Hand-over after the visit to the robot maker

The customer builds industrial robots and sells them by catalogue to firms that equip blow-moulding lines. It wants a six-axis robot arm, delivered with a gripper that takes soft plastic parisons, up to 300 mm across, from the die head to the mould. That job is now done by hand hoists, and is hot and slow. Sales expect 1,500 a year.

**Ratings**
- 180 kg on the tool flange, gripper included, with its centre of mass 0.3 m off the flange.
- Reach 2.55 m from the upright axis to the wrist centre.
- Travel and top speed, counted from arm upright and forearm level:
  - axis 1: ±170°, 100°/s
  - axis 2: -65° to +85°, 90°/s
  - axis 3: -180° to +70°, 90°/s
  - axis 4: ±300°, 190°/s
  - axis 5: ±120°, 140°/s
  - axis 6: ±360°, 190°/s
- Return to a taught point within 1 mm.

**Fitting in**
- Complete mass under 1,700 kg, for the 2 t trucks in the halls.
- Foot and connectors within 1,250 x 800 mm.
- Existing floor plates: eight M24 bolts, in two rows 614 mm apart. Each row has two pairs at 70 mm pitch, the pairs' middles 380 mm apart. Two bolts stand in 40 mm guide sleeves.
- Tool flange to ISO 9409-1-160.
- The customer's cabinet supplies 400 V three-phase through its drives, and 24 V. Air comes at 6 bar.
- The halls have oil mist and plastic dust.

**Safety**
- A held parison must stay held if air or control power fails.
- If the control fails at full speed, axes 1 to 3 must meet solid ends.
- A fitter must be able to free each joint from the robot itself, and not by a chance touch.

**Cost**
Works cost of arm and gripper at or below €25,000, without the cabinet. Processes and suppliers are open.

---

**What 180 kg at full stretch does to each joint**

The load weighs 180 x 9.81 = 1,766 N. It hangs 0.5 m from axis 5 if the flange sits 0.2 m ahead of that axis, so the wrist carries 883 N m before its own weight.

About axis 3 the lever is 1.66 m, or 2.9 kN m. A 130 kg wrist about 1 m out adds 1.3 kN m. About axis 2 the load alone makes 1,766 x 2.73 = 4.8 kN m. With the arm's own weight I estimate 11.8 kN m in all. That figure shapes the machine.

**Reach and links**

Axis 2 stands 320 mm ahead of axis 1 and 780 mm up. The lower arm is 1,075 mm long. The forearm runs 1,142.5 mm, offset 200 mm above the elbow. With the lower arm at 85° the wrist centre lies 320 + 1,071 + 1,160 = 2,551 mm out.

A parallel linkage could keep the elbow motor low. It locks when its crank and arm line up, so it gives less than 180° of travel, and axis 3 needs 250°. The elbow therefore has its own motor and reducer on its axis.

**Holding up the arm without a giant motor**

A 27 N m motor through 249:1 at 85 % efficiency holds 5.7 kN m on axis 2, half of what is needed. Doubling motor and reducer costs money and weight in every unit. A counterweight 0.6 m behind the axis would need 7,800 / (9.81 x 0.6) = 1,325 kg, which breaks the mass limit.

Three nested coil springs in a swinging housing behind the shoulder do it instead. They pull on an eye 175 mm from axis 2, with 23 kN when the arm is upright and just over 45 kN at 85°. There the lever is 172 mm, so they give 7.8 kN m. At the worst angle about 5.4 kN m is left for the drive, by estimate. The margin to 5.7 is small.

**Six drives from three motors**

Three motor sizes keep the purchase list short.

- Axis 1: 27 N m x 185 x 0.85 = 4.2 kN m. It only accelerates the arm.
- Axis 3: the motor could give 5.4 kN m through 236:1, and the reducer allows 4.9. The load and wrist take 4.2, and the housing and tube a few hundred N m more.
- Axis 4: 18 N m x 67 x 0.96 = 1,158 N m, against the same 883 when the wrist is bent square.
- Axis 5: the last pinion's flanks limit it to 1,000 N m, against 883 and the tilt unit's weight.
- Axis 6: 6 N m x 101 x 0.85 = 515 N m. That carries 180 kg up to 0.29 m off its axis, though not together with the full 0.3 m ahead of the flange.

At top speed the motors turn at 3,083, 3,741, 3,540, 2,124, 2,175 and 3,198 rpm. The large ones pass their 3,000 rpm rating only within a move.

Axes 1, 2, 3 and 6 use bought cycloidal reducers, whose main bearings also carry the links. Axis 2 has a spur pair, 16:42, ahead of its 95:1 reducer. For axes 4 and 5 the cost aim decides for spur trains made in-house: two stages and three. The links there need their own bearings anyway.

**Play in the wrist**

Spur gears have play, and the tool must return within 1 mm. The layshafts run in eccentric cups, 0.1 mm off centre, with 22 index holes on a 15° pitch. One pitch moves a shaft by 0.026 mm at most. Set this way, axis 4 keeps about 1.2 arcmin and axis 5 about 1.5. At 0.5 m, 1.5 arcmin is 0.22 mm.

**Motors at the wrist or at the elbow**

Nested shafts through the forearm could drive axes 5 and 6 from the elbow. They would need bevel gears and fill the tube. Motors at the wrist weigh 14.5 and 4.7 kg and cost axis 3 under 0.2 kN m. The tube stays free for cables. It turns in two taper roller bearings, with 340 mm between their shoulders.

**Iron for the links**

The big links are ductile iron, sand-cast with cores and then milled. At 1,500 a year patterns pay, and a core gives a closed section that also hides the cables. The lower arm's wall is 14 mm. Aluminium in the same outline would need about 34 mm for equal stiffness, and would save under a tenth of the weight at a higher metal price. As a rule castings get 2° of draft and 3 mm of machining stock.

The gear covers of axes 4 and 5 are cast aluminium. Gears are 16MnCr5, hobbed, case-hardened and ground. Sheet brackets and plates are laser-cut, and some are bent, without tooling.

**The foot, and a stop that is spent once**

The 800 mm limit on width leaves no room for a drive beside the base, so motor 1 stands on the turning frame. Lines enter at the rear, under a hood.

A soft 55 mm pin ends axis 1. With a yield point of 355 MPa it gives way at 55³/6 x 355 = 9.8 kN m. Struck 92 mm above its socket, that means 107 kN. Bending through 32° it absorbs 9.8 x 0.56 = 5.5 kJ, against an estimated 5.4 kJ at full load and speed. At the 335 MPa that is guaranteed for S355 of this thickness, it bends about 33°. Then it is replaced. Polyurethane buffers end axes 2 and 3, 2° past their travel.

**Lines that survive the turning**

Each motor has its own torsion cable. Axis 4 twists 300° over 1.0 m, within the 360° a metre that the cable allows. An air hose lies in a loop in the base.

The gripper's two air lines stay outside. They hang from a boom and bow out far enough to wind round the wrist. A rotary feed-through frees axis 6. One of the lines is pilot air for the jaw's valve, so no wire goes to the gripper.

**A jaw that stays shut**

One jaw is fixed. The other slides on a profile rail, moved by an air cylinder of 50 mm bore and 320 mm stroke. The gap runs from 6 to 326 mm. Closing pulls on 1,649 mm², which gives 990 N at 6 bar. The valve's spring sets it to shut, so lost control power doesn't open the jaw. A double check valve traps the air when the supply fails.

**Building it and opening it again**

Gearbox 1 goes on the base, then the frame, motor 1 and reducer 2. The balancer is built aside with its bearings on, put into an ear of the frame and held by a bolted bracket. A jack holds its rod out while the lower arm is lowered over the eye and pinned. The upper arm and wrist follow as finished units, then the harness, covers, oil and gripper.

Gauge-pin holes lock axes 2 and 3, and drilled marks show zero on the others. Jacking threads lift covers and cups. The wrist's flange screws go in from the side and need an offset key, the price of a full-width tube behind them.

**Check against the brief**

The model that follows still lacks two changes asked for below, at the brake buttons and the outer hoses. They hold up the release.

- Load: not yet shown. By estimate axis 2 holds it at standstill with about 95 % of its lasting torque, and axes 3 and 5 are also within a tenth of their limits. The moments must be summed from the pieces' weights, and springs or drives strengthened if they fall short. Castings, bearings and the load in motion are to be tested.
- Reach: met, 2,551 mm.
- Speeds: ratios and motors allow them, if the voltage suffices. To be tested under load, as the large motors then run above their rated speed.
- Travel: met, with conditions. The forearm folds right back only with the lower arm clear of the balancer. The gripper can touch the forearm near the ends of axis 5 at some angles of axis 6. Only the control ends axes 4 to 6. The poses to be barred must be worked out and set in it before release.
- Return within 1 mm: to be tested.
- Mass: met. 1,360 kg is the design figure; summing the pieces points nearer 1,470 kg.
- Foot: met, 1,107 x 720 mm with the hood.
- Floor bolts: met, with rows 614 mm apart, pairs at 70 mm, their middles 380 mm apart, and two 40 mm sleeve seats.
- Tool flange: met, eleven M12 threads and a dowel hole on a 160 mm circle.
- Supply: the air parts suit 6 bar. The windings stay under an estimated 360 V, but 400 V mains may sag that low, so the drives' output must be checked against it and the windings changed if need be.
- Oil mist and dust: shafts have lip seals and the board cover a gasket. To be tested.
- Parison size: met for the opening, 326 mm. Pressed flat, a 300 mm parison is 471 mm wide and stands out about 30 mm past each end of the 410 mm pinch plates. That grip is to be tested, and the plates lengthened if it fails.
- Grip on failure: provided by the valve circuit. To be tested.
- Solid ends: provided, but for axes 2 and 3 the energy at full speed has yet to be set against what buffers and lugs can take. If it is too much, they must grow. To be tested after that.
- Freeing a joint: missed. A button for each brake works only with a seventh held, but also only while 24 V is present. Someone pinned in a power cut could not be freed, so a rechargeable 24 V battery on the frame must feed these buttons when the cabinet's supply is gone. Its size, place, charging and cost are to be worked out, and how it is kept from feeding the cabinet.
- Cost: not costed. Three motor sizes, in-house spur trains and cored castings serve it, but quotes and shop times must be summed against the €25,000.

The outer hoses flex on about half their usual radius at the ends of axis 4 and in the arches at the wrist. They are wearing parts, but still need wider arches or a hose made for that radius. One that bursts under pressure can whip, so the supply line starts at an air fuse behind the filter, which shuts at 1,200 litres of free air a minute. The jaw at 300 mm/s draws about 250, and a hose torn off at the wrist would draw some 2,000, by estimate.

The pilot line fills afresh each time the jaw opens, which a fuse would take for a burst, so it starts at a 2 mm throttle. Through that, a torn hose blows with about 0.2 N, while a metre of it weighs 0.9 N, so it doesn't go on whipping. The throttle delays the jaw by about a quarter of a second on opening and half a second on shutting. A bending test must set when the hoses are changed.

design.py (build123d, millimetres) builds the pieces and their assembly, and ends with product, the parts list, where each made piece names the folder of its shop programs. Its other words: bodies: what moves as one, the first standing still; joins: how the copies of a body hold; joints: a tree, each at 0 in the pose drawn; loops: pins that close a linkage; couples: gears, screws, belts and cables; springs: their two ends; order: each copy with the way it comes from, and how far; show: about six seconds of the product at work; stands: false if it is held, hung or bolted down; mounted: what a wall, door or bench holds; yearly: how many are made in a year; spec: the ratings, loads, sizes and flows of such a product; drives: what moves each axis; tools: tool points with their payload; harnesses: wires and cables with their ends, holds and runs, cut to length; tolerances: datums, sizes and fits that matter, by piece. Part 1 of 6:

FILE: design.py
"""Six-axis industrial robot, 180 kg at 2.55 m, with spring balancer, hose package and parison gripper."""
import math
from collections import defaultdict, namedtuple
from functools import cache

from build123d import *


# ---------------------------------------------------------------- Axes
SHOULDER = (320, 780)  # axis 2, ahead of axis 1 and over the floor
LOWER_ARM, ELBOW_OFFSET, FOREARM, FLANGE = 1075, 200, 1142.5, 200
POSE = {1: -25, 2: -56, 3: 29.5, 4: 90, 5: 65, 6: -63.5}  # degrees from the calibration pose
RANGE = {1: (-170, 170), 2: (-65, 85), 3: (-180, 70), 4: (-300, 300), 5: (-120, 120), 6: (-360, 360)}
SPEED = {1: 100, 2: 90, 3: 90, 4: 190, 5: 140, 6: 190}

# ---------------------------------------------------------------- Shop standards
DRAFT, STOCK, LEAD = 2, 3, 0.8  # on castings; lead-in of seats
PITCH = {3: 0.5, 4: 0.7, 5: 0.8, 6: 1, 8: 1.25, 10: 1.5, 12: 1.75, 16: 2, 20: 2.5}
CLEAR = {3: 3.4, 4: 4.5, 5: 5.5, 6: 6.6, 8: 9, 10: 11, 12: 13.5, 16: 17.5, 20: 22}
HEAD = {3: (5.5, 2.5), 4: (7, 3), 5: (8.5, 4), 6: (10, 5), 8: (13, 6), 10: (16, 8), 12: (18, 10), 16: (24, 14)}  # ISO 4762: across, key
PLUG, PLUG_PITCH = 12, 1.5  # DIN 906 oil plugs, which seal in the thread
TIE_PITCH, TIE_HOLE = 24, 8  # the two M6 of every cable bracket, and the holes for its straps
BEND_RADIUS, LEAST_HOLE = {3: 3, 5: 8, 6: 10}, 0.7  # by the sheet's thickness; smaller holes are drilled
PRESS, PILOT_PLAY = 0.03, 0.04  # on pressed shafts, and off a spigot that goes into an H7 pilot
DOWEL_SEAT = {d: d - 0.02 for d in (3, 6, 10, 12)}
SHIM, DOWEL_PLAY = 0.5, 0.04  # shims are picked at assembly to preload the taper roller bearings
MARK, LOCK_PIN = (4, 2), 12  # a pair of drilled marks lines up at the zero of axes 1, 4, 5 and 6; a gauge pin locks axes 2 and 3
BUFFER, OVERRUN = (50, 36, 16), 2  # the end buffers of axes 2 and 3, and the degrees past the range at which they are met

# ---------------------------------------------------------------- Motors, reducers, gears and bearings
# torque and amps: lasting, at standstill, 4 N m to a litre of each case; kw: lasting, at rpm. At its axis's top speed (3740 rpm on axis 2) no winding makes more than 360 V.
# key: width, height, length and depth in the shaft, to DIN 6885; stator: its outside and its bore
Motor = namedtuple("Motor", "square length flange pilot holes screw shaft reach hub key stator kw rpm torque amps kg")
LARGE = Motor(174, 225, 16, 114, 142, 10, 32, 40, 48, (10, 8, 25, 5), (156, 108), 5.0, 3000, 27, 17, 22)
MEDIUM = Motor(142, 225, 12, 110, 102, 8, 24, 30, 40, (8, 7, 18, 4), (112, 80), 3.6, 2200, 18, 6.7, 14.5)
SMALL = Motor(96, 165, 10, 60, 78, 6, 14, 25, 25, (5, 5, 14, 3), (76, 54), 1.8, 3200, 6, 3.2, 4.7)
HUB_START, KEY_START, KEY_PLAY, KEY_TIGHT = 6, 8, 0.3, 0.02  # from a motor's flange to its gear and to its key; over the key; of its P9 seat
MOTORS = {1: LARGE, 2: LARGE, 3: LARGE, 4: MEDIUM, 5: MEDIUM, 6: SMALL}

# flange: its two faces behind the output face; case and output: pitch circle, count, thread; crank: radius of their circle, wheel across
Reducer = namedtuple("Reducer", "length body rim flange carrier hollow case output crank ratio torque kg")
REDUCERS = {1: Reducer(130, 460, 570, (58, 113), 330, 112, (532, 16, 12), (290, 12, 16), (112, 92), 185, 4900, 108),
            2: Reducer(125, 370, 425, (27, 75), 290, 34, (400, 32, 12), (250, 18, 16), (64, 96), 95, 7000, 84),
            3: Reducer(105, 294, 340, (50, 85), 240, 48, (316, 24, 10), (210, 27, 12), (54, 80), 236, 4900, 50),
            6: Reducer(62, 168, 200, (24, 44), 140, 28, (184, 12, 8), (124, 8, 8), (30, 42), 101, 600, 9)}

# The meshes at the motors keep a running play. The others are set at assembly by the layshafts' eccentric cups: 1.2 arcmin is left on axis 4, 1.5 on axis 5.
Gear = namedtuple("Gear", "module teeth shift backlash")
RUNNING, SET = 0.05, 0.01


def stage(module, pinion_teeth, wheel_teeth, shift, backlash):
    return Gear(module, pinion_teeth, shift, backlash), Gear(module, wheel_teeth, -shift, backlash)


# 67 to 1 on axis 4 and 93 on axis 5: the rated load, 0.3 m off the flange, takes 79 % of motor 4's lasting torque and 58 % of that of motor 5, which is shut in.
STAGES = {"2": stage(2, 16, 42, 0.2, RUNNING), "4a": stage(1.5, 12, 115, 0.4, RUNNING), "4b": stage(2.5, 13, 91, 0.3, SET),
          "5a": stage(1.5, 14, 95, 0.3, RUNNING), "5b": stage(2, 19, 87, 0, SET), "5c": stage(3, 19, 57, 0.2, SET)}
CENTRES = {k: a.module * (a.teeth + b.teeth) / 2 for k, (a, b) in STAGES.items()}
RATIO = {k: b.teeth / a.teeth for k, (a, b) in STAGES.items()}


class Bearing(namedtuple("Bearing", "name bore d width tight_out tight_in", defaults=(0.04, PRESS))):
    @property
    def seat(self):
        return self.d - self.tight_out

    @property
    def journal(self):
        return self.bore + self.tight_in


TUBE_FRONT = Bearing("taper roller bearing 32928", 140, 190, 32)
TUBE_REAR = Bearing("taper roller bearing 32922", 110, 150, 25)
TILT_BEARING = Bearing("taper roller bearing 32918", 90, 125, 23)
LAY_BEARING = Bearing("taper roller bearing 32004 X", 20, 42, 15)
# Of a bearing that doesn't come apart only one ring is pressed, on the bench. The other slides, so no fit is made through the balls or rollers and normal play is enough.
TRUNNION_BEARING = Bearing("sealed spherical roller bearing BS2-2209-2RS", 45, 85, 28, -0.02, 0.02)
EYE_BEARING = Bearing("spherical roller bearing 22209", 45, 85, 23, 0.02, -0.02)
CENTRE_BEARING = Bearing("ball bearing 61828", 140, 175, 18, -0.02, 0.01)
INPUT_BEARING = Bearing("ball bearing 6004", 20, 42, 12, -0.01, 0.01)
# The gear that drives the cranks of reducer 1 or 2 has its second bearing in the carrier, and floats a little between the two.
CARRIER_BEARINGS, END_FLOAT = {1: Bearing("ball bearing 61824", 120, 150, 16, 0.02, -0.02), 2: Bearing("ball bearing 6007", 35, 62, 14, 0.02, -0.01)}, 0.4
PINION_BEARING = Bearing("ball bearing 6302", 15, 42, 13, 0.01, -0.01)  # at the far ends of the pinions of motors 4 and 5
CUP, CUP_FLANGE, CUP_THROW, CUP_INDEX = 50, (66, 3), 0.1, (58, 24)  # one hole of the index moves a layshaft by 0.026 at most
CUP_PLAY, CUP_RELIEF, JACK_THREAD = 0.01, 0.3, 8  # a cup slides in its H7 seat and bears on its flange only; two screws lift a gear cover off its sealant and dowels

# ---------------------------------------------------------------- Base
BASE_HIGH, BASE_DECK, BASE_WALL, BASE_RIM, FOOT_HIGH = 227, 88, 17, 4, 42
BASE_PLAN = [(-240, -250, 110), (175, -215, 145), (-120, 0, 500), (175, 215, 145), (-240, 250, 110)]
FEET, FOOT_HOLE, FOOT_PITCH, FOOT_SLEEVE = (380, 614), 30, 70, (40, 10)  # for M24 floor bolts, two of them in guide sleeves
BASE_EYES = [(310, 110), (310, -110), (-290, 190), (-290, -190)]
TUNNEL_END, TUNNEL_HALF, TUNNEL_HIGH = -420, 125, 165
PANEL_Z, PANEL_SCREWS = 84, (222, 110)
BOTTOM_Z, BOTTOM_SCREWS = 16, (512, 4, 45)  # the plate on which the loops of axis 1 lie, clear of the floor
HOOD_SCREWS, HOOD_SIDE = [(-400, y) for y in (-80, 0, 80)], 161  # trodden on, the hood's sides bear on the floor
# The stop pin is soft and meant to bend: 32 degrees take up the 5.4 kJ of arm, rated load and rotor at full reach and speed, at about 107 kN. It is then renewed.
# The block would ride over it only after 9 kJ. The socket's wall sees 220 MPa.
STOP_RADIUS, STOP_PIN, STOP_FLOOR, STOP_SEAT, STOP_TOP = 330, 55, 80, 170, 290
STOP_BOSS, STOP_BOSS_TOP, STOP_ROOM = (236, 104), 190, (110, 70)  # the rib across the tunnel's roof, and the pocket in which the pin bends
STOP_SOCKET, STOP_LOCK, BASE_DRAIN = 92, 122, (140, 212)  # the socket hangs in the tunnel; the pin stands on the rim of its cored hole
EARTH = (3 - STOP_RADIUS - STOP_SOCKET / 2, -20, 84)  # the earth screw stands on the socket's back, and faces the tunnel's mouth
SLEEVE, SLEEVE_BORE, SLEEVE_SCREWS, LINER_BORE = 110, 98, (134, 6), 89

# ---------------------------------------------------------------- Frame
FRAME_FOOT, FRAME_FLOOR, DRUM = 340, 420, 584
GEAR_ROOM, GEAR_ROOF, CROWN_TOP = 452, 402, 442
FRAME_PILOT = 25  # the gearbox's spigot guides the frame before the seal meets the sleeve and the centre bearing its seat
MOTOR_1_RADIUS, MOTOR_1_ANGLE, MOTOR_1_Z = 236, 123.75, 440
RING, RING_Y = 496, (70, 170)
CHEEK = [(120, 425, 66), (286, 432, 76), (500, 440, -115), (*SHOULDER, 241)]
HAUNCH_BACK, HAUNCH_ROWS = 130, [(380, 338, 16), (580, 435, 78)]  # the cheek swells inward to its foot, behind the boards' pocket: height, front, inner face
COVER_2, COVER_2_Y, COVER_2_PILOT, COVER_2_SCREWS = 388, 162, 336, (362, 20, 9)
MOTOR_2_Y = 204
BOX, BOX_SIZE, BOX_Y = (205, 503), (250, 104), (88, 215)  # the boards' pocket
BOX_WINDOW = (178, 76, 40)  # its cable window: middle, length, width
EAR_Y = (-440, -394)
EAR = [(-325, 657, 62), (-262, 535, 32), (0, 490, 20), (-95, 650, -138)]
EAR_BOSSES = [(-297, 581), (-247, 584), (-272, 524), (-214, 521)]
POST_X, POST_Y, POST_SCREWS = -260, (34, 88), 150
WALL_ROWS = [(-232, 40, 82, 756), (-150, 48, 88, 744), (-60, 60, 100, 746), (40, 72, 122, 780), (135, 80, 136, 880)]  # x, y from and to, top
WALL_WINDOW = [(0, 570, 40), (0, 600, 40)]
FRAME_DRAINS = [(180, -60), (-150, -90)]
FRAME_LOCKS, SHOULDER_LOCK = [(-130, 690), (515, 605)], (65, 232)
GAUGE_SEAT = (1035, 360, 98)  # height and place of the thread for a calibration gauge, which a screw keeps clean
SHOULDER_STOP, SHOULDER_STOP_Y, SHOULDER_BUFFERS = (224, 280), (22, 62), (56, 84)  # the lugs' radii, their overlap, and the angles of the arm's buffers
FRAME_TIES = {"centre": (-148, 0, 0), "shoulder": (109, -172, -74)}

# ---------------------------------------------------------------- Lower arm: up from axis 2
# Rows: height, rear and front at the widest line, rear and front of the outer face
ARM_ROWS = [(110, -147, 238, -75, 168), (200, -96, 249, 25, 160), (320, -76, 252, 66, 153), (450, -87, 247, 52, 151),
            (580, -102, 234, 28, 150), (700, -117, 216, 10, 139), (820, -131, 195, -10, 126), (900, -139, 181, -38, 122), (985, -146, 167, -100, 131)]
ARM_PARTING, ARM_CREASE, ARM_WALL = 190, 210, 14
ARM_SIDE = [(3, -230), (3, 174), (-4, 182), (-4, 270, 150), (-144, 600, 500), (-144, 866), (-187, 873), (-187, 1260), (-235, 1260),
            (-354, 900, 300), (-354, 600, 900), (-302, 340, 700), (-296, 0, 200), (-205, -230)]
ARM_ROOM = [(-38, -200), (-38, 170), (-18, 195), (-18, 270, 150), (-158, 600, 500), (-158, 852), (-229, 866), (-229, 1225), (-232, 1225),
            (-340, 897, 300), (-340, 600, 900), (-288, 340, 700), (-282, 2, 200), (-202, -200)]
SHOULDER_MOUTH, ELBOW_MOUTH, SPIGOT = (14, -8, 310), 252, 5
SHOULDER_FLOOR, ELBOW_FACE, ELBOW_FLOOR, ELBOW_DISH = -35, -190, -226, (-216, 168)
ARM_POCKETS = [(137, 225, -294), (56, 250, -294), (98, 866, -345), (15, 857, -345)]  # x, z, floor
ARM_BOSSES = [(72, -92, 480, 66), (150, -52, 385, 32), (10, -52, 385, 32)]  # on the inner face: x, y, z, diameter
ARM_TIE_PAD, ARM_EDGE = 18, 11
ARM_NOTCHES = [(168, 989, -262), (-122, 945, -285)]
ELBOW_STOP, ELBOW_STOP_Y, ELBOW_LUG = (181, 235), (-183, -145), (25, 50)  # the lugs' radii, their overlap, and the angles of the arm housing's lug
ELBOW_LOCKED = 65  # degrees of axis 3 at which the gauge pin goes in

# ---------------------------------------------------------------- Balancer: along the rod from the trunnions
TRUNNION, BALANCER_Y, CRANK = (-325, 657), -190, 175
CAN, CAN_WALL, CAN_REAR, CAN_FRONT, CAN_NOSE = 360, 13, -150, 362, 378
CAN_FLANGE, CAN_SCREWS, CAN_SEAT, CAN_CLAMPS = 412, (368, 8, 22.5), 342, (292, 4)
TRUNNION_SHOULDER, TRUNNION_END, CIRCLIP = 206, 234, (88.5, 3.15)  # the groove of DIN 472 85 x 3
GUIDE_PILOT, GUIDE_SCREWS, GUIDE_END = 130, (172, 4, 45), (135, 405)
ROD, EYE, EYE_NECK, EYE_WIDE, FORK_GAP, FORK_WIDE = 60, 116, 62, 62, 76, 164
PIN_LONG, PIN_SUNK, PIN_STEP, PIN_HEAD = 144, 14, 55, 66  # the eye pin under its head, the head's seat in the fork, and two of its diameters
ROD_ENDS = (480, 671)  # the eye at the two ends of its stroke
PISTON_BACK = 637  # behind the eye
Spring = namedtuple("Spring", "wire outer coils free")
# Hot-wound 51CrV4, preset: 620 MPa nominal at most, of the 790 that EN 13906 allows. Neighbours are wound in opposite hands.
# Together they pull 23 kN with the arm upright and 45 kN at 85 degrees
SPRINGS = {"Outer": Spring(30, 322, 5.5, 655), "Middle": Spring(24, 252, 7, 635), "Inner": Spring(19, 196, 9.5, 635)}
SPRING_STEP, SPRING_PLAY = 4, 3  # at both ends each spring is centred by a step, on which the next one stands

# ---------------------------------------------------------------- Arm housing and forearm tube: forward from axis 3
BARREL, BARREL_FRONT = 216, 262
BARREL_PAD, BARREL_PAD_Y = (153, 160, 34), -74  # its height, length and width in the bore, where it keeps the upper screws of reducer 3 out of the oil
ELBOW_RING, ELBOW_RING_Y, MOTOR_3_Y = 344, -110, -48
CASE_FRONT, CASE_JOINT, CASE_BACK, MOTOR_4_X = -125, -215, -268, -95
LAY_4, MOTOR_4_Y = CENTRES["4b"], CENTRES["4a"] + CENTRES["4b"]
CASE_PLAN, CASE_RIM = [(0, 0, 137), (LAY_4, 0, 114), (MOTOR_4_Y, 0, 88), (LAY_4, 0, 114)], 18
TUBE_SEATS = (205, -135)  # shoulders of the front and the rear bearing
TUBE, TUBE_NECK, TUBE_END, TUBE_TAIL, TUBE_STUB = 186, 162, 648, -275, 75
TAIL_BORE, PRELOAD_SPACER = (62, 40), 10
WRIST_FLANGE, WRIST_PILOT, WRIST_SCREWS, WRIST_DOWELS = 200, 140, (181, 12, 15), (176, 2, 90)
HAND_HOLE, HAND_FACE = [(-35, 0, 24), (35, 0, 24)], (410, 84)
DECK_Z, LAMP_PAD, DECK_SCREWS = 326, 341, [(-85, -40), (60, -40), (60, 40), (-85, 40)]
# The boom that carries the outer hoses over the forearm: its tube, its place, its two straights, the bend between them, and its turn past the wrist
BOOM_TUBE, BOOM_X, BOOM_LEGS, BOOM_BEND, BOOM_RADIUS, BOOM_TURN = (22, 2.5), 322, (177, 330), 121, 60, -15
BOOM_SCREWS, BOOM_TIE = [(194, 0), (238, 0)], 352  # and the slot for the air line's strap
# The wrap that gathers the lines outside the elbow: its middle, its slope, its length, width and thickness, and the place and bore of each line
WRAP_MIDDLE, WRAP_SLOPE, WRAP, WRAP_BORES = (194, -340, 130), 32, (80, 58, 26), {"signals": (19, 15.4), "air": (2, 14.4), "power": (-17, 18.6)}
WRAP_POST, WRAP_POST_LONG = (172, 138), 130  # on the stop lug, clear of the lower arm's swing

# ---------------------------------------------------------------- Wrist: from the wrist centre
FORK, FORK_COLLAR, GEAR_WALL, GEAR_JOINT, GEAR_RIM_TOP, GEAR_TOP = 106, 97, 134, 160, 176, 209
# Rows of the fork's window, which is scooped out toward both faces: height, back, corner radius, and the flare into the gear cheek and into the cable cheek
FORK_ROWS = [(0, -180, 56, 0, 0), (22, -181, 57, 0, 0), (44, -185, 60, 0, 0), (66, -197, 68, 0, 0), (88, -224, 82, 3, 1), (110, -266, 100, 16, 6), (132, -330, 118, 46, 18)]
CABLE_JOINT, CABLE_TOP = 138, 178
LAY_5B, LAY_5A = -CENTRES["5c"], -CENTRES["5c"] - CENTRES["5b"]
MOTOR_5_X, MOTOR_5_Y = LAY_5A - CENTRES["5a"], -100
GEAR_CHEEK, GEAR_RIM = [(0, 0, 112), (-170, 0, 124), (-285, 0, 82), (-170, 0, 124)], 20
GEAR_CROWN = [[(-100, 0, 96), (-170, 0, 97), (-290, 0, 56), (-170, 0, 97)], [(-112, 0, 46), (-200, 0, 50), (-298, 0, 36), (-200, 0, 50)]]  # the cover's shoulder and its top
CABLE_CHEEK = [(0, 0, 106), (-170, 0, 124), (-300, 0, 110), (-170, 0, 124)]
TILT_HALF, TILT_SCREWS, TRUNNION_SCREWS = 94, (66, 8, 22.5), (72, 6, 30)
TILT_FLOOR, CAGE_ROOM, TILT_SEAL = GEAR_WALL - TILT_BEARING.width, (114, 4), (110, 7)  # behind each tilt bearing: the abutment of a 32918, then the seal
# The bearing under the cable cover runs in grease, which goes in by the cap's nipple, through the rollers, and out past the inner seal, whose lip faces away
TILT_CAP, TILT_CAP_PILOT, TILT_CAP_TOP, TILT_CAP_SCREWS, TILT_NIPPLE = (166, 6), 140, 150, (154, 6), [(63, 0)]
TILT_DOWELS, TILT_PLUGS = (30, 3), (103, 99)
MOTOR_6_X, OUTPUT_6 = 76, 170
WRIST_PAD = (-448, 112, 118)
CLAMP_PAD, CLAMP_SCREWS = 114, [(x, 125) for x in (-20, 6)]  # on the cable cheek, for the plate that carries the hose clamps
TORQUE_LUG = (-80, -80)  # on the tilt housing; it keeps the feed-through's ring from turning
LEAD_SOCKETS, LEAD_SOCKET = [(-174, 50), (-174, -50)], (32, 13, 30)  # motor 6's two sockets; their length, height of axis and screw pitch
TOOL_DISC, TOOL_RECESS, TOOL_SCREWS = 200, 100, (160, 12, 15)  # ISO 9409-1-160-11-M12: the twelfth place is the dowel hole

# ---------------------------------------------------------------- Valve unit on the arm housing
VALVE_Y, VALVE_DECK, PIPE_X, PIPE_Z, FILTER_X, BARB_END = -45, 371, -10, 612, 150, 315
DECK_TIE = (74, -5)  # the slot for the strap of the grey bundle
GLAND = (43, 36)  # bore and depth of the glands that take the sleeves' ends
AIR_FUSE = 60  # its length between the filter and the hose tail
PILOT_OUTLET, PILOT_PLUG = (78, 0, 70), (38, 34, 70)  # of the small valve on the air valve's nose

# ---------------------------------------------------------------- Rotary feed-through: from the tool disc's face
# It passes two air lines across axis 6
SWIVEL, SWIVEL_HUB, SWIVEL_LONG, SWIVEL_RING = 204, 186, 40, (2, 35)
SWIVEL_SCREWS, SWIVEL_DOWELS = [(y, z) for y in (-24, 24) for z in (-80, 80)], [(-38, 0), (38, 0)]
PORT_X, PORT_ANGLE, PORT_FACE, RING_PORTS = 14, 10, 114, {"hose": -26, "conduit": 26}  # the block on its ring, turned from axis 5's line
HOSE, CLAMP_HIGH, CLAMP_START = 40, 32, -32  # the outer lines' sleeves, their middle over the clamp plate, and where that starts
HOSE_CLAMPS = {"hose": (32, 47, 22), "conduit": (50, 2, 14)}  # on the bent leg of the plate, and their slope; clear of the tilt housing

# ---------------------------------------------------------------- Gripper: from the top of the beam's back, x along the jaws
WEDGE, WEDGE_THICK, BEAM_RISE = 12, 36, 35  # the adapter's slope, its depth on the tool's axis, and the beam's top over that
ADAPTER_HALF, ADAPTER_NECK, ADAPTER_TOP, ADAPTER_BACK, ADAPTER_FRONT, ADAPTER_ROOF = 60, 28, 116, 10, 12, 69  # the back plate narrows to its neck
WEDGE_SCREWS, BEAM_DOWELS = [(y, z) for y in (-22, 22) for z in (-26, -58)], [(y, -42) for y in (-45, 45)]
BEAM, BEAM_Y = (60, 100, 6), (-450, 245)
RAIL_X, RAIL_Z, RAIL_Y, RAIL_LONG, CARRIAGES = 30, -99, -290, 530, (-245, -150)
RAM, RAM_Y, RAM_STROKE, RAM_SQUARE, RAM_SCREWS = (40, 89), 70, 320, 65, 46.5  # mounting sizes of ISO 15552, bore 50
# The jaws open to 326, for parisons up to 300 across.
PINCH_Y, PINCH_GAP, PINCH_X, PINCH = -245, 6, (190, 600), (60, 10)
JAW, JAW_Z, JAW_SIDE = (70, 5), -169, 165  # the arms' channel, its underside, and its middle off the pinch line
JAW_ROWS = [(0, 30), (100, 30), (134, 64), (230, 64), (600, 26)]  # along the arm, and the height of its flanges
BLOCK, BLOCK_HEAD, BLOCK_X, BLOCK_PITCH = (50, 176, 20), (50, 64), (220, 570), 26  # the clamp blocks: their tail, their head, where they hang, and their screws
BUMPER, BUMPER_X = (120, 60, 3), (150, 600)
VALVE_AT = (-265, -50)  # on the beam's front
MANIFOLD, MANIFOLD_X, MANIFOLD_Y, MANIFOLD_LIFT = 32, -36, (-72, 48), 36


# ---------------------------------------------------------------- Outlines and bodies

def polar(r, angle, at=(0, 0)):
    return (at[0] + r * math.cos(math.radians(angle)), at[1] + r * math.sin(math.radians(angle)))


def ring(d, count, start=0, at=(0, 0)):
    """Evenly spaced places on a pitch circle."""
    return [polar(d / 2, start + 360 * k / count, at) for k in range(count)]


def grid(across, high, at=(0, 0)):
    """The corners of a rectangle, anticlockwise."""
    return [(at[0] + i * across / 2, at[1] + j * high / 2) for i, j in ((-1, -1), (1, -1), (1, 1), (-1, 1))]


def top(z, x=0, y=0):
    """A sketch plane that looks up; its axes are x and y."""
    return Plane((x, y, z), (1, 0, 0), (0, 0, 1))


def side(y, x=0, z=0):
    """A sketch plane that looks toward -y; its axes are x and z."""
    return Plane((x, y, z), (1, 0, 0), (0, -1, 0))


def front(x, y=0, z=0):
    """A sketch plane that looks toward +x; its axes are y and z."""
    return Plane((x, y, z), (0, 1, 0), (1, 0, 0))


def belt(wheels, grow=0):
    """The outline that a belt takes anticlockwise round circles (x, y, r); a negative r makes a hollow."""
    wheels = [(x, y, r + grow) for x, y, r in wheels]
    normals = [math.degrees(math.atan2(b[1] - a[1], b[0] - a[0]) - math.acos((a[2] - b[2]) / math.dist(a[:2], b[:2])))
               for a, b in zip(wheels, wheels[1:] + wheels[:1])]
    edges = []
    for k, (a, b) in enumerate(zip(wheels, wheels[1:] + wheels[:1])):
        wrap = (normals[k] - normals[k - 1]) % 360 - 360 * (a[2] < 0)
        edges.append(Edge.make_three_point_arc(*(polar(a[2], normals[k - 1] + wrap * t, a) for t in (0, 0.5, 1))))
        edges.append(Edge.make_line(polar(a[2], normals[k], a), polar(b[2], normals[k], b)))
    return Wire(edges)


def outline(wheels, grow=0):
    """A belt, or a circle if there is one wheel only."""
    if len(wheels) > 1:
        return belt(wheels, grow)
    x, y, r = wheels[0]
    return Wire.make_circle(r + grow, top(0, x, y))


def oblong(x0, x1, y0, y1, r):
    """The wheels of a rectangle with round corners."""
    return [(x0 + r, y0 + r, r), (x1 - r, y0 + r, r), (x1 - r, y1 - r, r), (x0 + r, y1 - r, r)]


def sector(radii, start, end, back=0, r=6):
    """The wheels of a lug between two radii, whose flanks stand back from two angles."""
    inner, outer = radii[0] + r, radii[1] - r
    return [(*polar(way * (back + r), angle + 90, polar(radius, angle)), r) for radius, angle, way in ((inner, start, 1), (outer, start, 1), (outer, end, -1), (inner, end, -1))]


def slab(plane, wheels, low, high, grow=0):
    """An outline extruded from low to high over its plane."""
    return Solid.extrude(plane.offset(low) * Face(outline(wheels, grow)), plane.z_dir * (high - low))


def lump(plane, wheels, low, high, radii=(0, 0), widest=None, grow=0, draft=DRAFT):
    """A cast body: the outline holds at widest (low if left out) and leans in from there; radii round its two ends."""
    widest = low if widest is None else widest
    levels = sorted({low, high, min(max(widest, low), high)})
    solid = Solid.make_loft([plane.offset(h) * outline(wheels, grow - abs(h - widest) * math.tan(math.radians(draft))) for h in levels], True)
    for h, r in zip((low, high), radii):
        if r:
            solid = solid.fillet(r, edges_on(solid, plane.offset(h)))
    return solid


def edges_on(shape, plane):
    return [e for e in shape.edges() if all(abs(plane.to_local_coords(e @ t).Z) < 1e-3 for t in (0, 0.4, 1))]


def creases(solid):
    """The edges at which a body's skin kinks."""
    normals = defaultdict(list)
    for face in solid.faces():
        for edge in face.edges():
            normals[edge].append(face.normal_at(edge @ 0.5))
    return [edge for edge, n in normals.items() if len(n) == 2 and n[0].get_angle(n[1]) > 12]


def polygon(points):
    """A closed outline through (x, y), or (x, y, r) where the corner is rounded."""
    corners = []
    for before, p, after in zip(points[-1:] + points[:-1], points, points[1:] + points[:1]):
        here = Vector(*p[:2])
        if len(p) == 2:
            corners.append([here])
            continue
        u, v = (Vector(*before[:2]) - here).normalized(), (Vector(*after[:2]) - here).normalized()
        half = math.acos(u.dot(v)) / 2
        corners.append([here + u * (p[2] / math.tan(half)), here + (u + v).normalized() * (p[2] / math.sin(half) - p[2]), here + v * (p[2] / math.tan(half))])
    edges = []
    for a, b in zip(corners, corners[1:] + corners[:1]):
        edges += [Edge.make_three_point_arc(*a)] if len(a) == 3 else []
        edges.append(Edge.make_line(a[-1], b[0]))
    return Face(Wire(edges))


def prism(plane, points, low, high):
    return Solid.extrude(plane.offset(low) * polygon(points), plane.z_dir * (high - low))


def turned(profile, plane=Plane.XY):
    """A body of revolution about the plane's normal, from (diameter, height) or (diameter, height, corner radius)."""
    section = Plane(plane.origin, plane.x_dir, -plane.y_dir) * polygon([(p[0] / 2, *p[1:]) for p in profile])
    return Solid.revolve(section, 360, Axis(plane.origin, plane.z_dir))


def tube(bore, d, low, high, plane=Plane.XY):
    return turned([(bore, low), (d, low), (d, high), (bore, high)], plane)


def boss(plane, d, high, edge=3, draft=DRAFT):
    """A drafted round boss, d across at its top, which is high over the plane."""
    foot = d + 2 * abs(high) * math.tan(math.radians(draft))
    return turned([(0, 0), (foot, 0), (d, high, edge) if edge else (d, high), (0, high)], plane)


def blend(a, b, r):
    """Two bodies joined, with a fillet where they meet."""
    both = a.fuse(b).solid()
    return both.fillet(r, [e for e in both.edges() if all(s.shell().distance_to(e @ 0.37) < 1e-3 for s in (a, b))]).solid()


# ---------------------------------------------------------------- Machined features
# Each cuts the piece that is being built, and is listed in CUTS for its program.
# way is 1 where the tool comes from the side that the plane looks at, and -1 where it comes from behind.

Cut = namedtuple("Cut", "kind name plane way places d depth over more")
CUTS = []


def cutter(cut):
    """The solids that a machined feature takes away."""
    d, z, more = cut.d, -cut.depth, cut.more
    if cut.kind == "face":
        return [slab(cut.plane, more["wheels"], *sorted((cut.way * z, cut.way * cut.over)))]
    if cut.kind == "tap":
        core, end = d - more["pitch"], z - 3 * more["pitch"]
        wall = [(d, cut.over), (d, z), (0, z)] if more["through"] else [(d, cut.over), (d, z), (core, z), (core, end), (0, end)]
    elif more.get("pointed"):
        wall = [(d, cut.over), (d, z), (0, z - 0.3 * d)]
    elif more.get("lead"):
        mouth = d + 2 * more["lead"]
        wall = [(mouth, 0), (d, -more["lead"]), (d, z), (0, z)]
    else:
        wall = [(d, cut.over), (d, z), (more.get("inner", 0), z)]
    tool = turned([(a, cut.way * b) for a, b in [(wall[-1][0], wall[0][1]), *wall]], cut.plane)
    return [tool.moved(Location(cut.plane.x_dir * u + cut.plane.y_dir * v)) for u, v in cut.places]


def machine(kind, name, plane, way, places, d, depth, over, **more):
    CUTS.append(Cut(kind, name, plane, way, list(places), d, depth, over, more))
    add(cutter(CUTS[-1]), mode=Mode.SUBTRACT, clean=False)


def face_off(name, plane, wheels, way=1, over=8, depth=0):
    """A flat face or a pocket within an outline."""
    machine("face", name, plane, way, [(0, 0)], 0, depth, over, wheels=wheels)


def spot_face(name, plane, d, way=1, places=((0, 0),), over=8, inner=0):
    """A round face; inner leaves a spigot standing."""
    machine("round", name, plane, way, places, d, 0, over, inner=inner)


def bore(name, plane, d, depth, way=1, places=((0, 0),), lead=LEAD):
    """An H7 seat with a lead-in, in a face that is already machined."""
    machine("round", name, plane, way, places, d, depth, 0, lead=lead, fit=True)


def cord(d):
    return 1.5 if d < 200 else 2


def sealed_bore(name, plane, d, depth, way=1):
    """A pilot whose chamfer takes an O-ring; the flange squeezes it by 18 %."""
    bore(name, plane, d, depth, way, lead=1.4 * cord(d))


def drill(name, plane, places, d, depth, way=1, over=0, reamed=False, pointed=False):
    machine("drill", name, plane, way, places, d, depth, over, reamed=reamed, pointed=pointed)


def tap(name, plane, places, d, depth, way=1, over=0, through=False, pitch=None):
    machine("tap", name, plane, way, places, d, depth, over, through=through, pitch=pitch or PITCH[d])


def screw_holes(name, plane, places, size, depth, way=1, over=8, room=2):
    """Clearance holes, each with a seat in the plane that is larger than the head by room."""
    drill(name, plane, places, CLEAR[size], depth, way, over)
    spot_face(name + " seats", plane, math.ceil(HEAD[size][0]) + room, way, places, over)


def plug_holes(plane, places, depth, way=1, over=8):
    tap("oil plugs", plane, places, PLUG, depth, way, over, True, PLUG_PITCH)


def port(name, plane, places, thread, pitch, d, depth, way=1, over=2):
    """A passage for oil or grease, with the thread of its plug or nipple."""
    drill(name, plane, places, d, depth, way, over, pointed=True)
    tap(name + " thread", plane, places, thread, max(thread, 8), way, over, pitch=pitch)


def zero_mark(plane, at, way=1):
    drill("zero mark", plane, [at], *MARK, way, 2, pointed=True)


def cup_seat(plane, way=1, shim=0):
    """For a layshaft's bearing, whose mouth lies in the plane, and the eccentric cup round it."""
    flange, middle = plane.offset(-way * CUP_FLANGE[1]), [(0, -CUP_THROW)]
    spot_face("cup face", flange, CUP_FLANGE[0] + 2, way, middle)
    bore("cup seat", flange, CUP, LAY_BEARING.width - CUP_FLANGE[1] + shim, way, middle)
    spot_face("layshaft relief", plane.offset(-way * (LAY_BEARING.width + 1.5)), 34, way, over=2)
    drill("cup dowel", flange, [CUP_DOWEL], DOWEL_SEAT[3], 6, way, reamed=True)


def jacking_threads(joint, places, thick, way=1):
    """Through a cover's rim from its joint face, each with a well for the screw's shank."""
    tap("jacking threads", joint, places, JACK_THREAD, thick, way, through=True)
    spot_face("jacking wells", joint.offset(-way * thick), JACK_THREAD + 2, -way, places, 36)


def pour(casting):
    """Starts a piece from its casting: the outer form less the cores."""
    add(casting[0], clean=False)
    if casting[1]:
        add(casting[1], mode=Mode.SUBTRACT, clean=False)


def along(wheels, grow, count):
    """Evenly spaced places round an outline, starting from its end on +x."""
    path = outline(wheels, grow)
    start = path.param_at_point((max(x + r for x, _, r in wheels) + grow, 0, 0))
    return [tuple(round(v, 1) for v in tuple(path @ ((start + (k + 0.5) / count) % 1))[:2]) for k in range(count)]


def pair(x, y, angle=0):
    """The two screws of a cable bracket."""
    return ring(TIE_PITCH, 2, angle, (x, y))


def slot(x, y, angle, length, width):
    return [(*p, width / 2) for p in ring(length - width, 2, angle, (x, y))]


def output_screws(axis):
    """The tapped holes in a reducer's carrier; on axis 2 they stand in three groups, between the cranks."""
    circle, count, _ = REDUCERS[axis].output
    if axis == 2:
        return [polar(circle / 2, EYE_ANGLE + 60 + 120 * g + 13 * (k - 2.5)) for g in range(3) for k in range(6)]
    return ring(circle, count, 180 / count)


def case_screws(axis):
    circle, count, _ = REDUCERS[axis].case
    return ring(circle, count, 0 if axis == 1 else 180 / count)


def motor_seat(plane, motor, way=1):
    sealed_bore("motor pilot", plane, motor.pilot, 6, way)
    tap("motor screws", plane, grid(motor.holes, motor.holes), motor.screw, motor.screw + 7, way)


# ---------------------------------------------------------------- Where the links stand
AT_BASE = Rot(0, 0, -POSE[1])
AT_FRAME = Location()
AT_ARM = Pos(SHOULDER[0], 0, SHOULDER[1]) * Rot(0, POSE[2], 0)
AT_HOUSING = AT_ARM * Pos(0, 0, LOWER_ARM) * Rot(0, POSE[3], 0)
AT_TUBE = AT_HOUSING * Pos(0, 0, ELBOW_OFFSET) * Rot(POSE[4], 0, 0)
AT_WRIST = AT_TUBE * Pos(FOREARM, 0, 0)
AT_TILT = AT_WRIST * Rot(0, POSE[5], 0)
AT_TOOL = AT_TILT * Pos(FLANGE, 0, 0) * Rot(POSE[6], 0, 0)

# With the arm upright the eye lies between axis 2 and the trunnions, so the springs pull it back from either side.
EYE_ANGLE = math.degrees(math.atan2(TRUNNION[1] - SHOULDER[1], TRUNNION[0] - SHOULDER[0]))
EYE_ON_ARM, EYE_NOW = polar(CRANK, EYE_ANGLE), polar(CRANK, EYE_ANGLE - POSE[2], SHOULDER)
ROD_OUT = math.dist(EYE_NOW, TRUNNION)
AT_BALANCER = Pos(TRUNNION[0], BALANCER_Y, TRUNNION[1]) * Rot(0, -math.degrees(math.asin((EYE_NOW[1] - TRUNNION[1]) / ROD_OUT)), 0)
MOTOR_1 = polar(MOTOR_1_RADIUS, MOTOR_1_ANGLE)
CUP_DOWEL = (0, CUP_INDEX[0] / 2 - CUP_THROW)
TOOL_DOWEL, TOOL_DOWEL_ANGLE = ring(*TOOL_SCREWS)[1], TOOL_SCREWS[2] + 360 / TOOL_SCREWS[1]
TOOL_THREADS = [p for p in ring(*TOOL_SCREWS) if p != TOOL_DOWEL]


# ---------------------------------------------------------------- Base and frame

DRAIN_AT = Plane((0, 189, BASE_DRAIN[1]), (1, 0, 0), (0, 1, 0))


@cache
def base_casting():
    def recess(x, y, grow):
        return oblong(x - 75 - grow, x + 75 + grow, *sorted((math.copysign(abs(y) - 45 - grow, y), 1.5 * y)), 40 + grow)
    deck, socket = lump(top(0), BASE_PLAN, BASE_RIM, BASE_DECK, (0, 24)), STOP_SOCKET / 2
    cone = turned([(0, 80), (600, 80), (500, 100, 60), (440, 150, 60), (384, 180, 40), (378, BASE_HIGH + SPIGOT + STOCK), (0, BASE_HIGH + SPIGOT + STOCK)])
    with BuildPart() as form:
        add([blend(deck, cone, 40), lump(top(0), oblong(TUNNEL_END - 30, -100, -TUNNEL_HALF - 4, TUNNEL_HALF + 4, 24), BASE_RIM, TUNNEL_HIGH, (0, 14))])
        add(lump(top(0, -STOP_RADIUS), slot(0, 0, 90, *STOP_BOSS), TUNNEL_HIGH - 15, STOP_BOSS_TOP, (0, 6)))
        for x, y in grid(*FEET):
            add(lump(top(0), recess(x, y, 0), FOOT_HIGH, 120, (8, 0), draft=-5), mode=Mode.SUBTRACT)
            add(lump(top(0), slot(x, y, 0, 130, 66), -STOCK, BASE_RIM, widest=BASE_RIM))
    with BuildPart() as core:
        add(lump(top(0), BASE_PLAN, -40, BASE_DECK - BASE_WALL, (0, 12), BASE_RIM, -BASE_WALL - 2))
        add([slab(top(0), recess(x, y, BASE_WALL + 4), -50, 100) for x, y in grid(*FEET)], mode=Mode.SUBTRACT)
        add(turned([(0, 60), (484, 60), (478, 92, 20), (420, 140, 50), (352, 172, 20), (346, BASE_HIGH - 30 - STOCK, 8), (SLEEVE - 8, BASE_HIGH - 30 - STOCK),
                    (SLEEVE - 12, BASE_HIGH + 50), (0, BASE_HIGH + 50)]))
        add(lump(top(0), oblong(TUNNEL_END - 50, -120, 25 - TUNNEL_HALF, TUNNEL_HALF - 25, 24), -38, TUNNEL_HIGH - 20, (0, 10), BASE_RIM))
        add(prism(side(0), [(TUNNEL_END - 70, -36), (TUNNEL_END, -36), (TUNNEL_END, TUNNEL_HIGH + 12), (TUNNEL_END - 62, TUNNEL_HIGH + 12)], -140, 140))
        add([boss(top(BASE_DECK, *p), 20, BOTTOM_Z - STOCK - BASE_DECK, 2) for p in ring(*BOTTOM_SCREWS)], mode=Mode.SUBTRACT)
        add(slab(top(0, -STOP_RADIUS), oblong(-socket, socket, -socket, socket, 16), STOP_FLOOR - 10, TUNNEL_HIGH), mode=Mode.SUBTRACT)
        add(boss(top(STOP_FLOOR - 20, -STOP_RADIUS), STOP_PIN - 14, STOP_BOSS_TOP - STOP_FLOOR + 55, 0, 1.1))
    return form.part, [core.part]


def make_base():
    gearbox = REDUCERS[1]
    with BuildPart() as base:
        pour(base_casting())
        for x, y in grid(*FEET):
            face_off("foot", top(0), slot(x, y, 0, 160, 96), -1)
            spot_face("washer seats", top(FOOT_HIGH - 2), 50, places=ring(FOOT_PITCH, 2, 0, (x, y)))
            drill("floor bolts", top(FOOT_HIGH - 2), ring(FOOT_PITCH, 2, 0, (x, y)), FOOT_HOLE, FOOT_HIGH - 2)
        bore("guide sleeve seats", top(0), *FOOT_SLEEVE, -1, grid(FEET[0] + FOOT_PITCH, FEET[1])[1::2])
        spot_face("bottom plate posts", top(BOTTOM_Z), 24, -1, ring(*BOTTOM_SCREWS))
        tap("bottom plate screws", top(BOTTOM_Z), ring(*BOTTOM_SCREWS), 6, 12, -1)
        spot_face("crown", top(BASE_HIGH + SPIGOT), 410)
        bore("gearbox pilot", top(BASE_HIGH + SPIGOT), gearbox.carrier, SPIGOT)
        spot_face("sleeve face", top(BASE_HIGH - 30), 160, -1)
        sealed_bore("sleeve seat", top(BASE_HIGH - 30), SLEEVE, 32, -1)
        tap("sleeve screws", top(BASE_HIGH - 30), ring(*SLEEVE_SCREWS), 6, 14, -1)
        screw_holes("gearbox screws", top(BASE_HIGH - 30), output_screws(1), 16, 30, -1)
        face_off("stop pin pocket", top(STOP_SEAT, -STOP_RADIUS), slot(0, 0, 90, *STOP_ROOM), over=STOP_BOSS_TOP - STOP_SEAT + 1)
        bore("stop pin socket", top(STOP_SEAT, -STOP_RADIUS), STOP_PIN, STOP_SEAT - STOP_FLOOR)
        tap("stop pin screw", front(-STOP_RADIUS - STOP_SOCKET / 2), [(0, STOP_LOCK)], 10, (STOP_SOCKET - STOP_PIN) / 2 + 1, -1, through=True)
        zero_mark(top(STOP_BOSS_TOP), (2 - DRUM / 2, 0))
        drill("drain", top(BASE_HIGH), [(0, BASE_DRAIN[0])], 12, BASE_HIGH - BASE_DRAIN[1] + 6, pointed=True)
        port("drain plug", DRAIN_AT, [(0, 0)], PLUG, PLUG_PITCH, 10, DRAIN_AT.origin.Y - BASE_DRAIN[0])
        face_off("earth seat", top(EARTH[2] + 14), oblong(EARTH[0] - 24, EARTH[0], -56, 56, 11), -1, 30)
        tap("earth screw", front(*EARTH), [(0, 0)], 6, 12, -1)
        tap("lifting eyes", top(BASE_DECK), BASE_EYES, 12, BASE_WALL + 1, through=True)
        tap("hood screws", top(TUNNEL_HIGH), HOOD_SCREWS, 8, 21, through=True)
        tap("plate screws", front(TUNNEL_END), grid(*PANEL_SCREWS, (0, PANEL_Z)), 6, 14, -1)
    return base.part


BOX_PLAN = oblong(BOX[0] - BOX_SIZE[0] / 2, BOX[0] + BOX_SIZE[0] / 2, BOX[1] - BOX_SIZE[1] / 2, BOX[1] + BOX_SIZE[1] / 2, 12)
BOX_SCREWS = [(BOX[0] + x, BOX[1] + z) for x in (-115, 0, 115) for z in (-60, 60)]
BOARD, BOARD_SCREWS, BOARD_Y = (210, 90), [*grid(198, 78), (0, 0)], 96
BOARD_POSTS = [(BOX[0] + x, BOX[1] + z) for x, z in BOARD_SCREWS]
STOP_X, STOP_BLOCK, STOP_LUG = STOP_RADIUS - 4, (52, 130, 30), (50, 78)  # the block's flange, and its lug's width and drop
STOP_SCREWS, STOP_DOWELS = (ring(d, 2, angle, (STOP_X, 0)) for d, angle in ((94, 90), (26, 0)))
SHOULDER_ENDS = (SHOULDER_BUFFERS[0] - RANGE[2][1] - OVERRUN, SHOULDER_BUFFERS[1] - RANGE[2][0] + OVERRUN)  # where the arm's buffers meet the frame's lugs
EAR_NIPPLE = top(TRUNNION[1] + EAR[0][2], TRUNNION[0], BALANCER_Y - (TRUNNION_SHOULDER + TRUNNION_END) / 2)


@cache
def frame_casting():
    low = FRAME_FOOT - STOCK
    inner, outer = RING_Y[0] - STOCK, RING_Y[1]
    with BuildPart() as form:
        add(turned([(0, low), (DRUM, low), (DRUM - 6, FRAME_FLOOR, 16), (196, FRAME_FLOOR, 3), (186, CROWN_TOP, 8), (0, CROWN_TOP)]))
        kerb = polygon([(DRUM / 2 - 36, FRAME_FLOOR - 22), (DRUM / 2 - 4, FRAME_FLOOR - 22), (DRUM / 2 - 6, CROWN_TOP, 7), (DRUM / 2 - 24, CROWN_TOP, 7)])
        add(Solid.revolve(Rot(0, 0, -86) * (side(0) * kerb), 106, Axis.Z))
        add(lump(top(0), [(200, 0, 110), (STOP_X + 12, -50, 20), (STOP_X + 12, 50, 20)], low, 392, (0, 12)))
        hub = turned([(0, -inner), (RING, -inner, 5), (RING, -135, 40), (RING - 60, -outer, 25), (0, -outer)], side(0, *SHOULDER))
        add(blend(lump(side(0), CHEEK, -138, -inner - 9, (14, 5), -100), hub, 6))
        add(Solid.make_loft([top(z) * belt(oblong(HAUNCH_BACK, x, y, 120, 16)) for z, x, y in HAUNCH_ROWS]))
        add(prism(side(0), [(335, 990), (455, 950), (432, GAUGE_SEAT[0], 8), (338, GAUGE_SEAT[0], 8)], -125, -inner - 2))
        add(prism(side(0), [(470, 640), (450, 552), (508, 570, 10), (552, 634, 10), (546, 700)], -120, -inner - 4))
        add([lump(side(0, *SHOULDER), sector(SHOULDER_STOP, *sorted((end, end + way * 14)), -3), -120, -SHOULDER_STOP_Y[0], (4, 3), -RING_Y[0])
             for end, way in zip(SHOULDER_ENDS, (-1, 1))])
        add(Solid.make_loft([front(x) * belt(oblong(y0, y1, 380, z, 18)) for x, y0, y1, z in WALL_ROWS]).cut(lump(side(0), WALL_WINDOW, -140, -40, widest=-140)))
        add(prism(side(0), [(POST_X - STOCK, 550), (-200, 480), (-200, 745), (POST_X - STOCK, 758)], -POST_Y[1], -POST_Y[0]))
        add(lump(side(0), BOX_PLAN, -BOX_Y[1] - STOCK, -120, widest=-BOX_Y[1], grow=16, draft=-DRAFT))
        add(lump(top(0, *MOTOR_1), oblong(-90, 90, -90, 90, 22), 372, MOTOR_1_Z + STOCK, (14, 0), 410))
        # The right ear stands on a shelf that leans out from the drum.
        add(lump(side(0), EAR, -EAR_Y[1], -EAR_Y[0], (6, 8)))
        add(Solid.make_loft([top(345) * belt(oblong(-125, 45, -288, -215, 16)), top(425) * belt(oblong(-215, 50, -345, -262, 16)),
                             top(508) * belt(oblong(-262, 12, -432, -372, 16))], True))
        add(prism(front(-45), [(-225, 410), (-300, 410), (-400, 500), (-372, 506)], -12, 12))
        add([boss(side(EAR_Y[0] + 12, *p), 30, 26, 4) for p in EAR_BOSSES])
    with BuildPart() as gear_core:
        add(turned([(0, low - 40), (GEAR_ROOM, low - 40), (GEAR_ROOM, GEAR_ROOF - 2, 5), (130, GEAR_ROOF - 2), (130, 431), (SLEEVE + 6, 431), (SLEEVE + 6, 480), (0, 480)]))
        add(tube(0, 70, 375, 480, top(0, *MOTOR_1)))
    ring_core = turned([(0, -30), (362, -30), (362, -119), (328, -119), (328, -200), (0, -200)], side(0, *SHOULDER))
    with BuildPart() as box_core:
        add(lump(side(0), BOX_PLAN, -BOX_Y[1] - 40, -BOX_Y[0], (0, 4), -BOX_Y[0], draft=-0.5))
        add([tube(0, 14, -BOARD_Y - STOCK, 0, side(0, *p)) for p in BOARD_POSTS], mode=Mode.SUBTRACT)
        add(slab(front(0), slot(BOX_WINDOW[0], BOX[1], 90, *BOX_WINDOW[1:]), 30, 100))
    return form.part, [gear_core.part, ring_core, box_core.part]

def make_frame():
    hub = lambda y: side(y, *SHOULDER)
    with BuildPart() as frame:
        pour(frame_casting())
        face_off("foot", top(FRAME_FOOT), [(0, 0, DRUM / 2 + 22), (STOP_RADIUS, 0, 100)], -1)
        sealed_bore("gearbox pilot", top(FRAME_FOOT), REDUCERS[1].body, FRAME_PILOT + 2, -1)
        tap("gearbox screws", top(FRAME_FOOT), case_screws(1), 12, 28, -1)
        tap("stop block screws", top(FRAME_FOOT), STOP_SCREWS, 16, 28, -1)
        drill("stop block dowels", top(FRAME_FOOT), STOP_DOWELS, DOWEL_SEAT[12], 17, -1, reamed=True)
        face_off("motor pad", top(MOTOR_1_Z, *MOTOR_1), oblong(-91, 91, -91, 91, 22))
        motor_seat(top(MOTOR_1_Z, *MOTOR_1), LARGE)
        spot_face("centre bearing face", top(GEAR_ROOF), CENTRE_BEARING.d + 12, -1)
        bore("centre bearing seat", top(GEAR_ROOF), CENTRE_BEARING.seat, CENTRE_BEARING.width, -1)
        bore("seal seat", top(GEAR_ROOF + CENTRE_BEARING.width), 160, 14, -1)
        plug_holes(top(FRAME_FLOOR), FRAME_DRAINS, 21, over=0)
        tap("bracket screws", top(FRAME_FLOOR), [p for at in FRAME_TIES.values() for p in pair(*at)], 6, 10)
        spot_face("reducer face", hub(RING_Y[0]), REDUCERS[2].rim + 7, over=STOCK + 1)
        sealed_bore("reducer pilot", hub(RING_Y[0]), REDUCERS[2].body, 52)
        tap("reducer screws", hub(RING_Y[0]), case_screws(2), 12, 25)
        spot_face("cover seat", hub(COVER_2_Y), COVER_2 + 8, -1, over=10)
        sealed_bore("cover pilot", hub(COVER_2_Y), COVER_2_PILOT, 8, -1)
        tap("cover screws", hub(COVER_2_Y), ring(*COVER_2_SCREWS), 10, 20, -1)
        face_off("box rim", side(BOX_Y[1]), [(x, z, r + 28) for x, z, r in BOX_PLAN], -1)
        tap("box screws", side(BOX_Y[1]), BOX_SCREWS, 6, 14, -1)
        spot_face("board posts", side(BOARD_Y), 16, -1, BOARD_POSTS)
        tap("board screws", side(BOARD_Y), BOARD_POSTS, 4, 8, -1)
        spot_face("ear face", side(EAR_Y[0] + 2, *TRUNNION), TRUNNION_BEARING.d + 8)
        bore("trunnion seat", side(EAR_Y[0] + 2, *TRUNNION), TRUNNION_BEARING.seat, 45)
        machine("groove", "circlip groove", side(BALANCER_Y - TRUNNION_END - CIRCLIP[1]), 1, [TRUNNION], *CIRCLIP, 0)
        port("grease nipple", EAR_NIPPLE, [(0, 0)], 8, 1, 4, 21, over=0)
        tap("fork lift screws", side(EAR_Y[0] - 14), EAR_BOSSES, 12, 22)
        drill("locking holes", side(SHOULDER_STOP_Y[0]), FRAME_LOCKS, 11, 116)
        drill("gauge pin hole", hub(RING_Y[0]), [SHOULDER_LOCK], LOCK_PIN, 85, over=STOCK, reamed=True)
        tap("gauge thread", top(*GAUGE_SEAT), [(0, 0)], 10, 26)
        zero_mark(front(-DRUM / 2), (0, FRAME_FOOT + 8), -1)
        face_off("bracket face", side(POST_Y[0] - 2), oblong(POST_X - 30, POST_X, 530, 780, 12), -1, 60)
        tap("trunnion bracket screws", front(POST_X), ring(POST_SCREWS, 2, 90, (sum(POST_Y) / 2, TRUNNION[1])), 16, 32, -1)
    return frame.part


COVER_2_PLUGS, COVER_2_DRAIN = [polar(140, 80), polar(140, 45)], polar(140, 280)


@cache
def shoulder_cover_casting():
    """Built on its joint face, with z toward the reducer."""
    motor = top(0, -CENTRES["2"])
    rise = MOTOR_2_Y - COVER_2_Y
    plate = turned([(0, 6 + STOCK), (COVER_2_PILOT + 5, 6 + STOCK), (COVER_2_PILOT + 6, STOCK), (COVER_2, STOCK), (COVER_2 - 1, -12, 2), (334, -12), (326, -19, 5), (0, -19)])
    form = plate.fuse(lump(motor, oblong(-88, 88, -88, 88, 26), -rise - STOCK, -5, draft=-DRAFT))
    with BuildPart() as core:
        add(turned([(0, 40), (306, 40), (312, STOCK), (306, -7, 5), (0, -7)]))
        add(turned([(0, 0), (56, 0), (52, -80), (0, -80)], motor))
    return form, [core.part]


def make_shoulder_cover():
    motor = top(COVER_2_Y - MOTOR_2_Y, -CENTRES["2"])
    with BuildPart() as cover:
        pour(shoulder_cover_casting())
        spot_face("spigot end", top(6), COVER_2_PILOT + 30)
        spot_face("joint face", top(0), COVER_2 + 24, inner=COVER_2_PILOT - PILOT_PLAY)
        spot_face("bearing face", top(-9), INPUT_BEARING.d + 12)
        bore("bearing seat", top(-9), INPUT_BEARING.seat, INPUT_BEARING.width)
        spot_face("shaft relief", top(-23), 36, over=3)
        face_off("motor pad", motor, oblong(-102, 102, -102, 102, 22), -1)
        motor_seat(motor, LARGE, -1)
        screw_holes("cover screws", top(-10), ring(*COVER_2_SCREWS), 10, 10, -1, 40)
        plug_holes(top(-19), [*COVER_2_PLUGS, COVER_2_DRAIN], 13, -1, 0)
    return cover.part


# ---------------------------------------------------------------- Lower arm

def arm_outline(h, share, wall):
    """The arm's plan at h to the right of the middle: share 0 is its widest line, 1 its outer face."""
    mix = lambda a, b: a + (b - a) * share
    foot = [Vector(*polar(mix(191, 168) - wall, a, (mix(8, 14), mix(-5, -8)))) for a in (175, 250, 325)]
    head = [Vector(*polar(mix(152, 139) - wall, a, (0, LOWER_ARM))) for a in (10, 95, 180)]
    fore = [foot[2], Vector(mix(215, 181) - wall, 5), *(Vector(mix(r[2], r[4]) - wall, r[0]) for r in ARM_ROWS), head[0]]
    rear = [head[2], *(Vector(mix(r[1], r[3]) + wall, r[0]) for r in ARM_ROWS[::-1]), foot[0]]
    flank = lambda points, a, b: Edge.make_spline(points, [Vector(*polar(112, t + 90)) for t in (a, b)], parameters=list(range(len(points))), scale=False)
    return side(-h) * Wire([Edge.make_three_point_arc(*foot), flank(fore, 325, 10), Edge.make_three_point_arc(*head), flank(rear, 180, 175)])


def arm_body(wall, profile):
    lean = math.tan(math.radians(DRAFT))
    plan = Solid.make_loft([arm_outline(-10, 0, wall + (ARM_PARTING + 10) * lean), arm_outline(ARM_PARTING, 0, wall),
                            arm_outline(ARM_CREASE, 0, wall + (ARM_CREASE - ARM_PARTING) * lean), arm_outline(360, 1, wall * 1.25)], True)
    return (plan & prism(front(0), profile, -300, 300)).solid()


PIN_SEAT = side(BALANCER_Y - FORK_WIDE / 2 + PIN_SUNK, *EYE_ON_ARM)
PIN_FACE, PIN_LOCK = PIN_SEAT.offset(PIN_SUNK - 1), [polar(-PIN_HEAD / 2 - 10, EYE_ANGLE)]
DAMPER = front(234, -200, 660)
ELBOW_BUFFERS = (ELBOW_LUG[1] - RANGE[3][0] + OVERRUN, ELBOW_LUG[0] - RANGE[3][1] - OVERRUN)
HOUSING_LOCKS = [(235, 25), (-150, -112)]
ELBOW_LOCK = polar(math.hypot(*HOUSING_LOCKS[0]), math.degrees(math.atan2(*HOUSING_LOCKS[0][::-1])) - ELBOW_LOCKED)


def buffer_seats(z, radii, angles, root, middle):
    """The two drafted flanks that carry an axis's buffers; the lugs have their full size at y = root."""
    flanks = [Pos(0, root, z) * Rot(0, -angle, 0) * Pos(sum(radii) / 2, 0, way * BUFFER[2]) * Rot(way * DRAFT, 0, 0) * Pos(0, middle - root, 0) for angle, way in zip(angles, (1, -1))]
    return [Plane(flanks[0] * Rot(0, 180, 0)), Plane(flanks[1])]


SHOULDER_ROOT, ELBOW_ROOT = -16, ELBOW_FACE - 6
BUFFER_SEATS = buffer_seats(0, SHOULDER_STOP, SHOULDER_BUFFERS, SHOULDER_ROOT, 41) + buffer_seats(LOWER_ARM, ELBOW_STOP, ELBOW_BUFFERS, ELBOW_ROOT, -166)
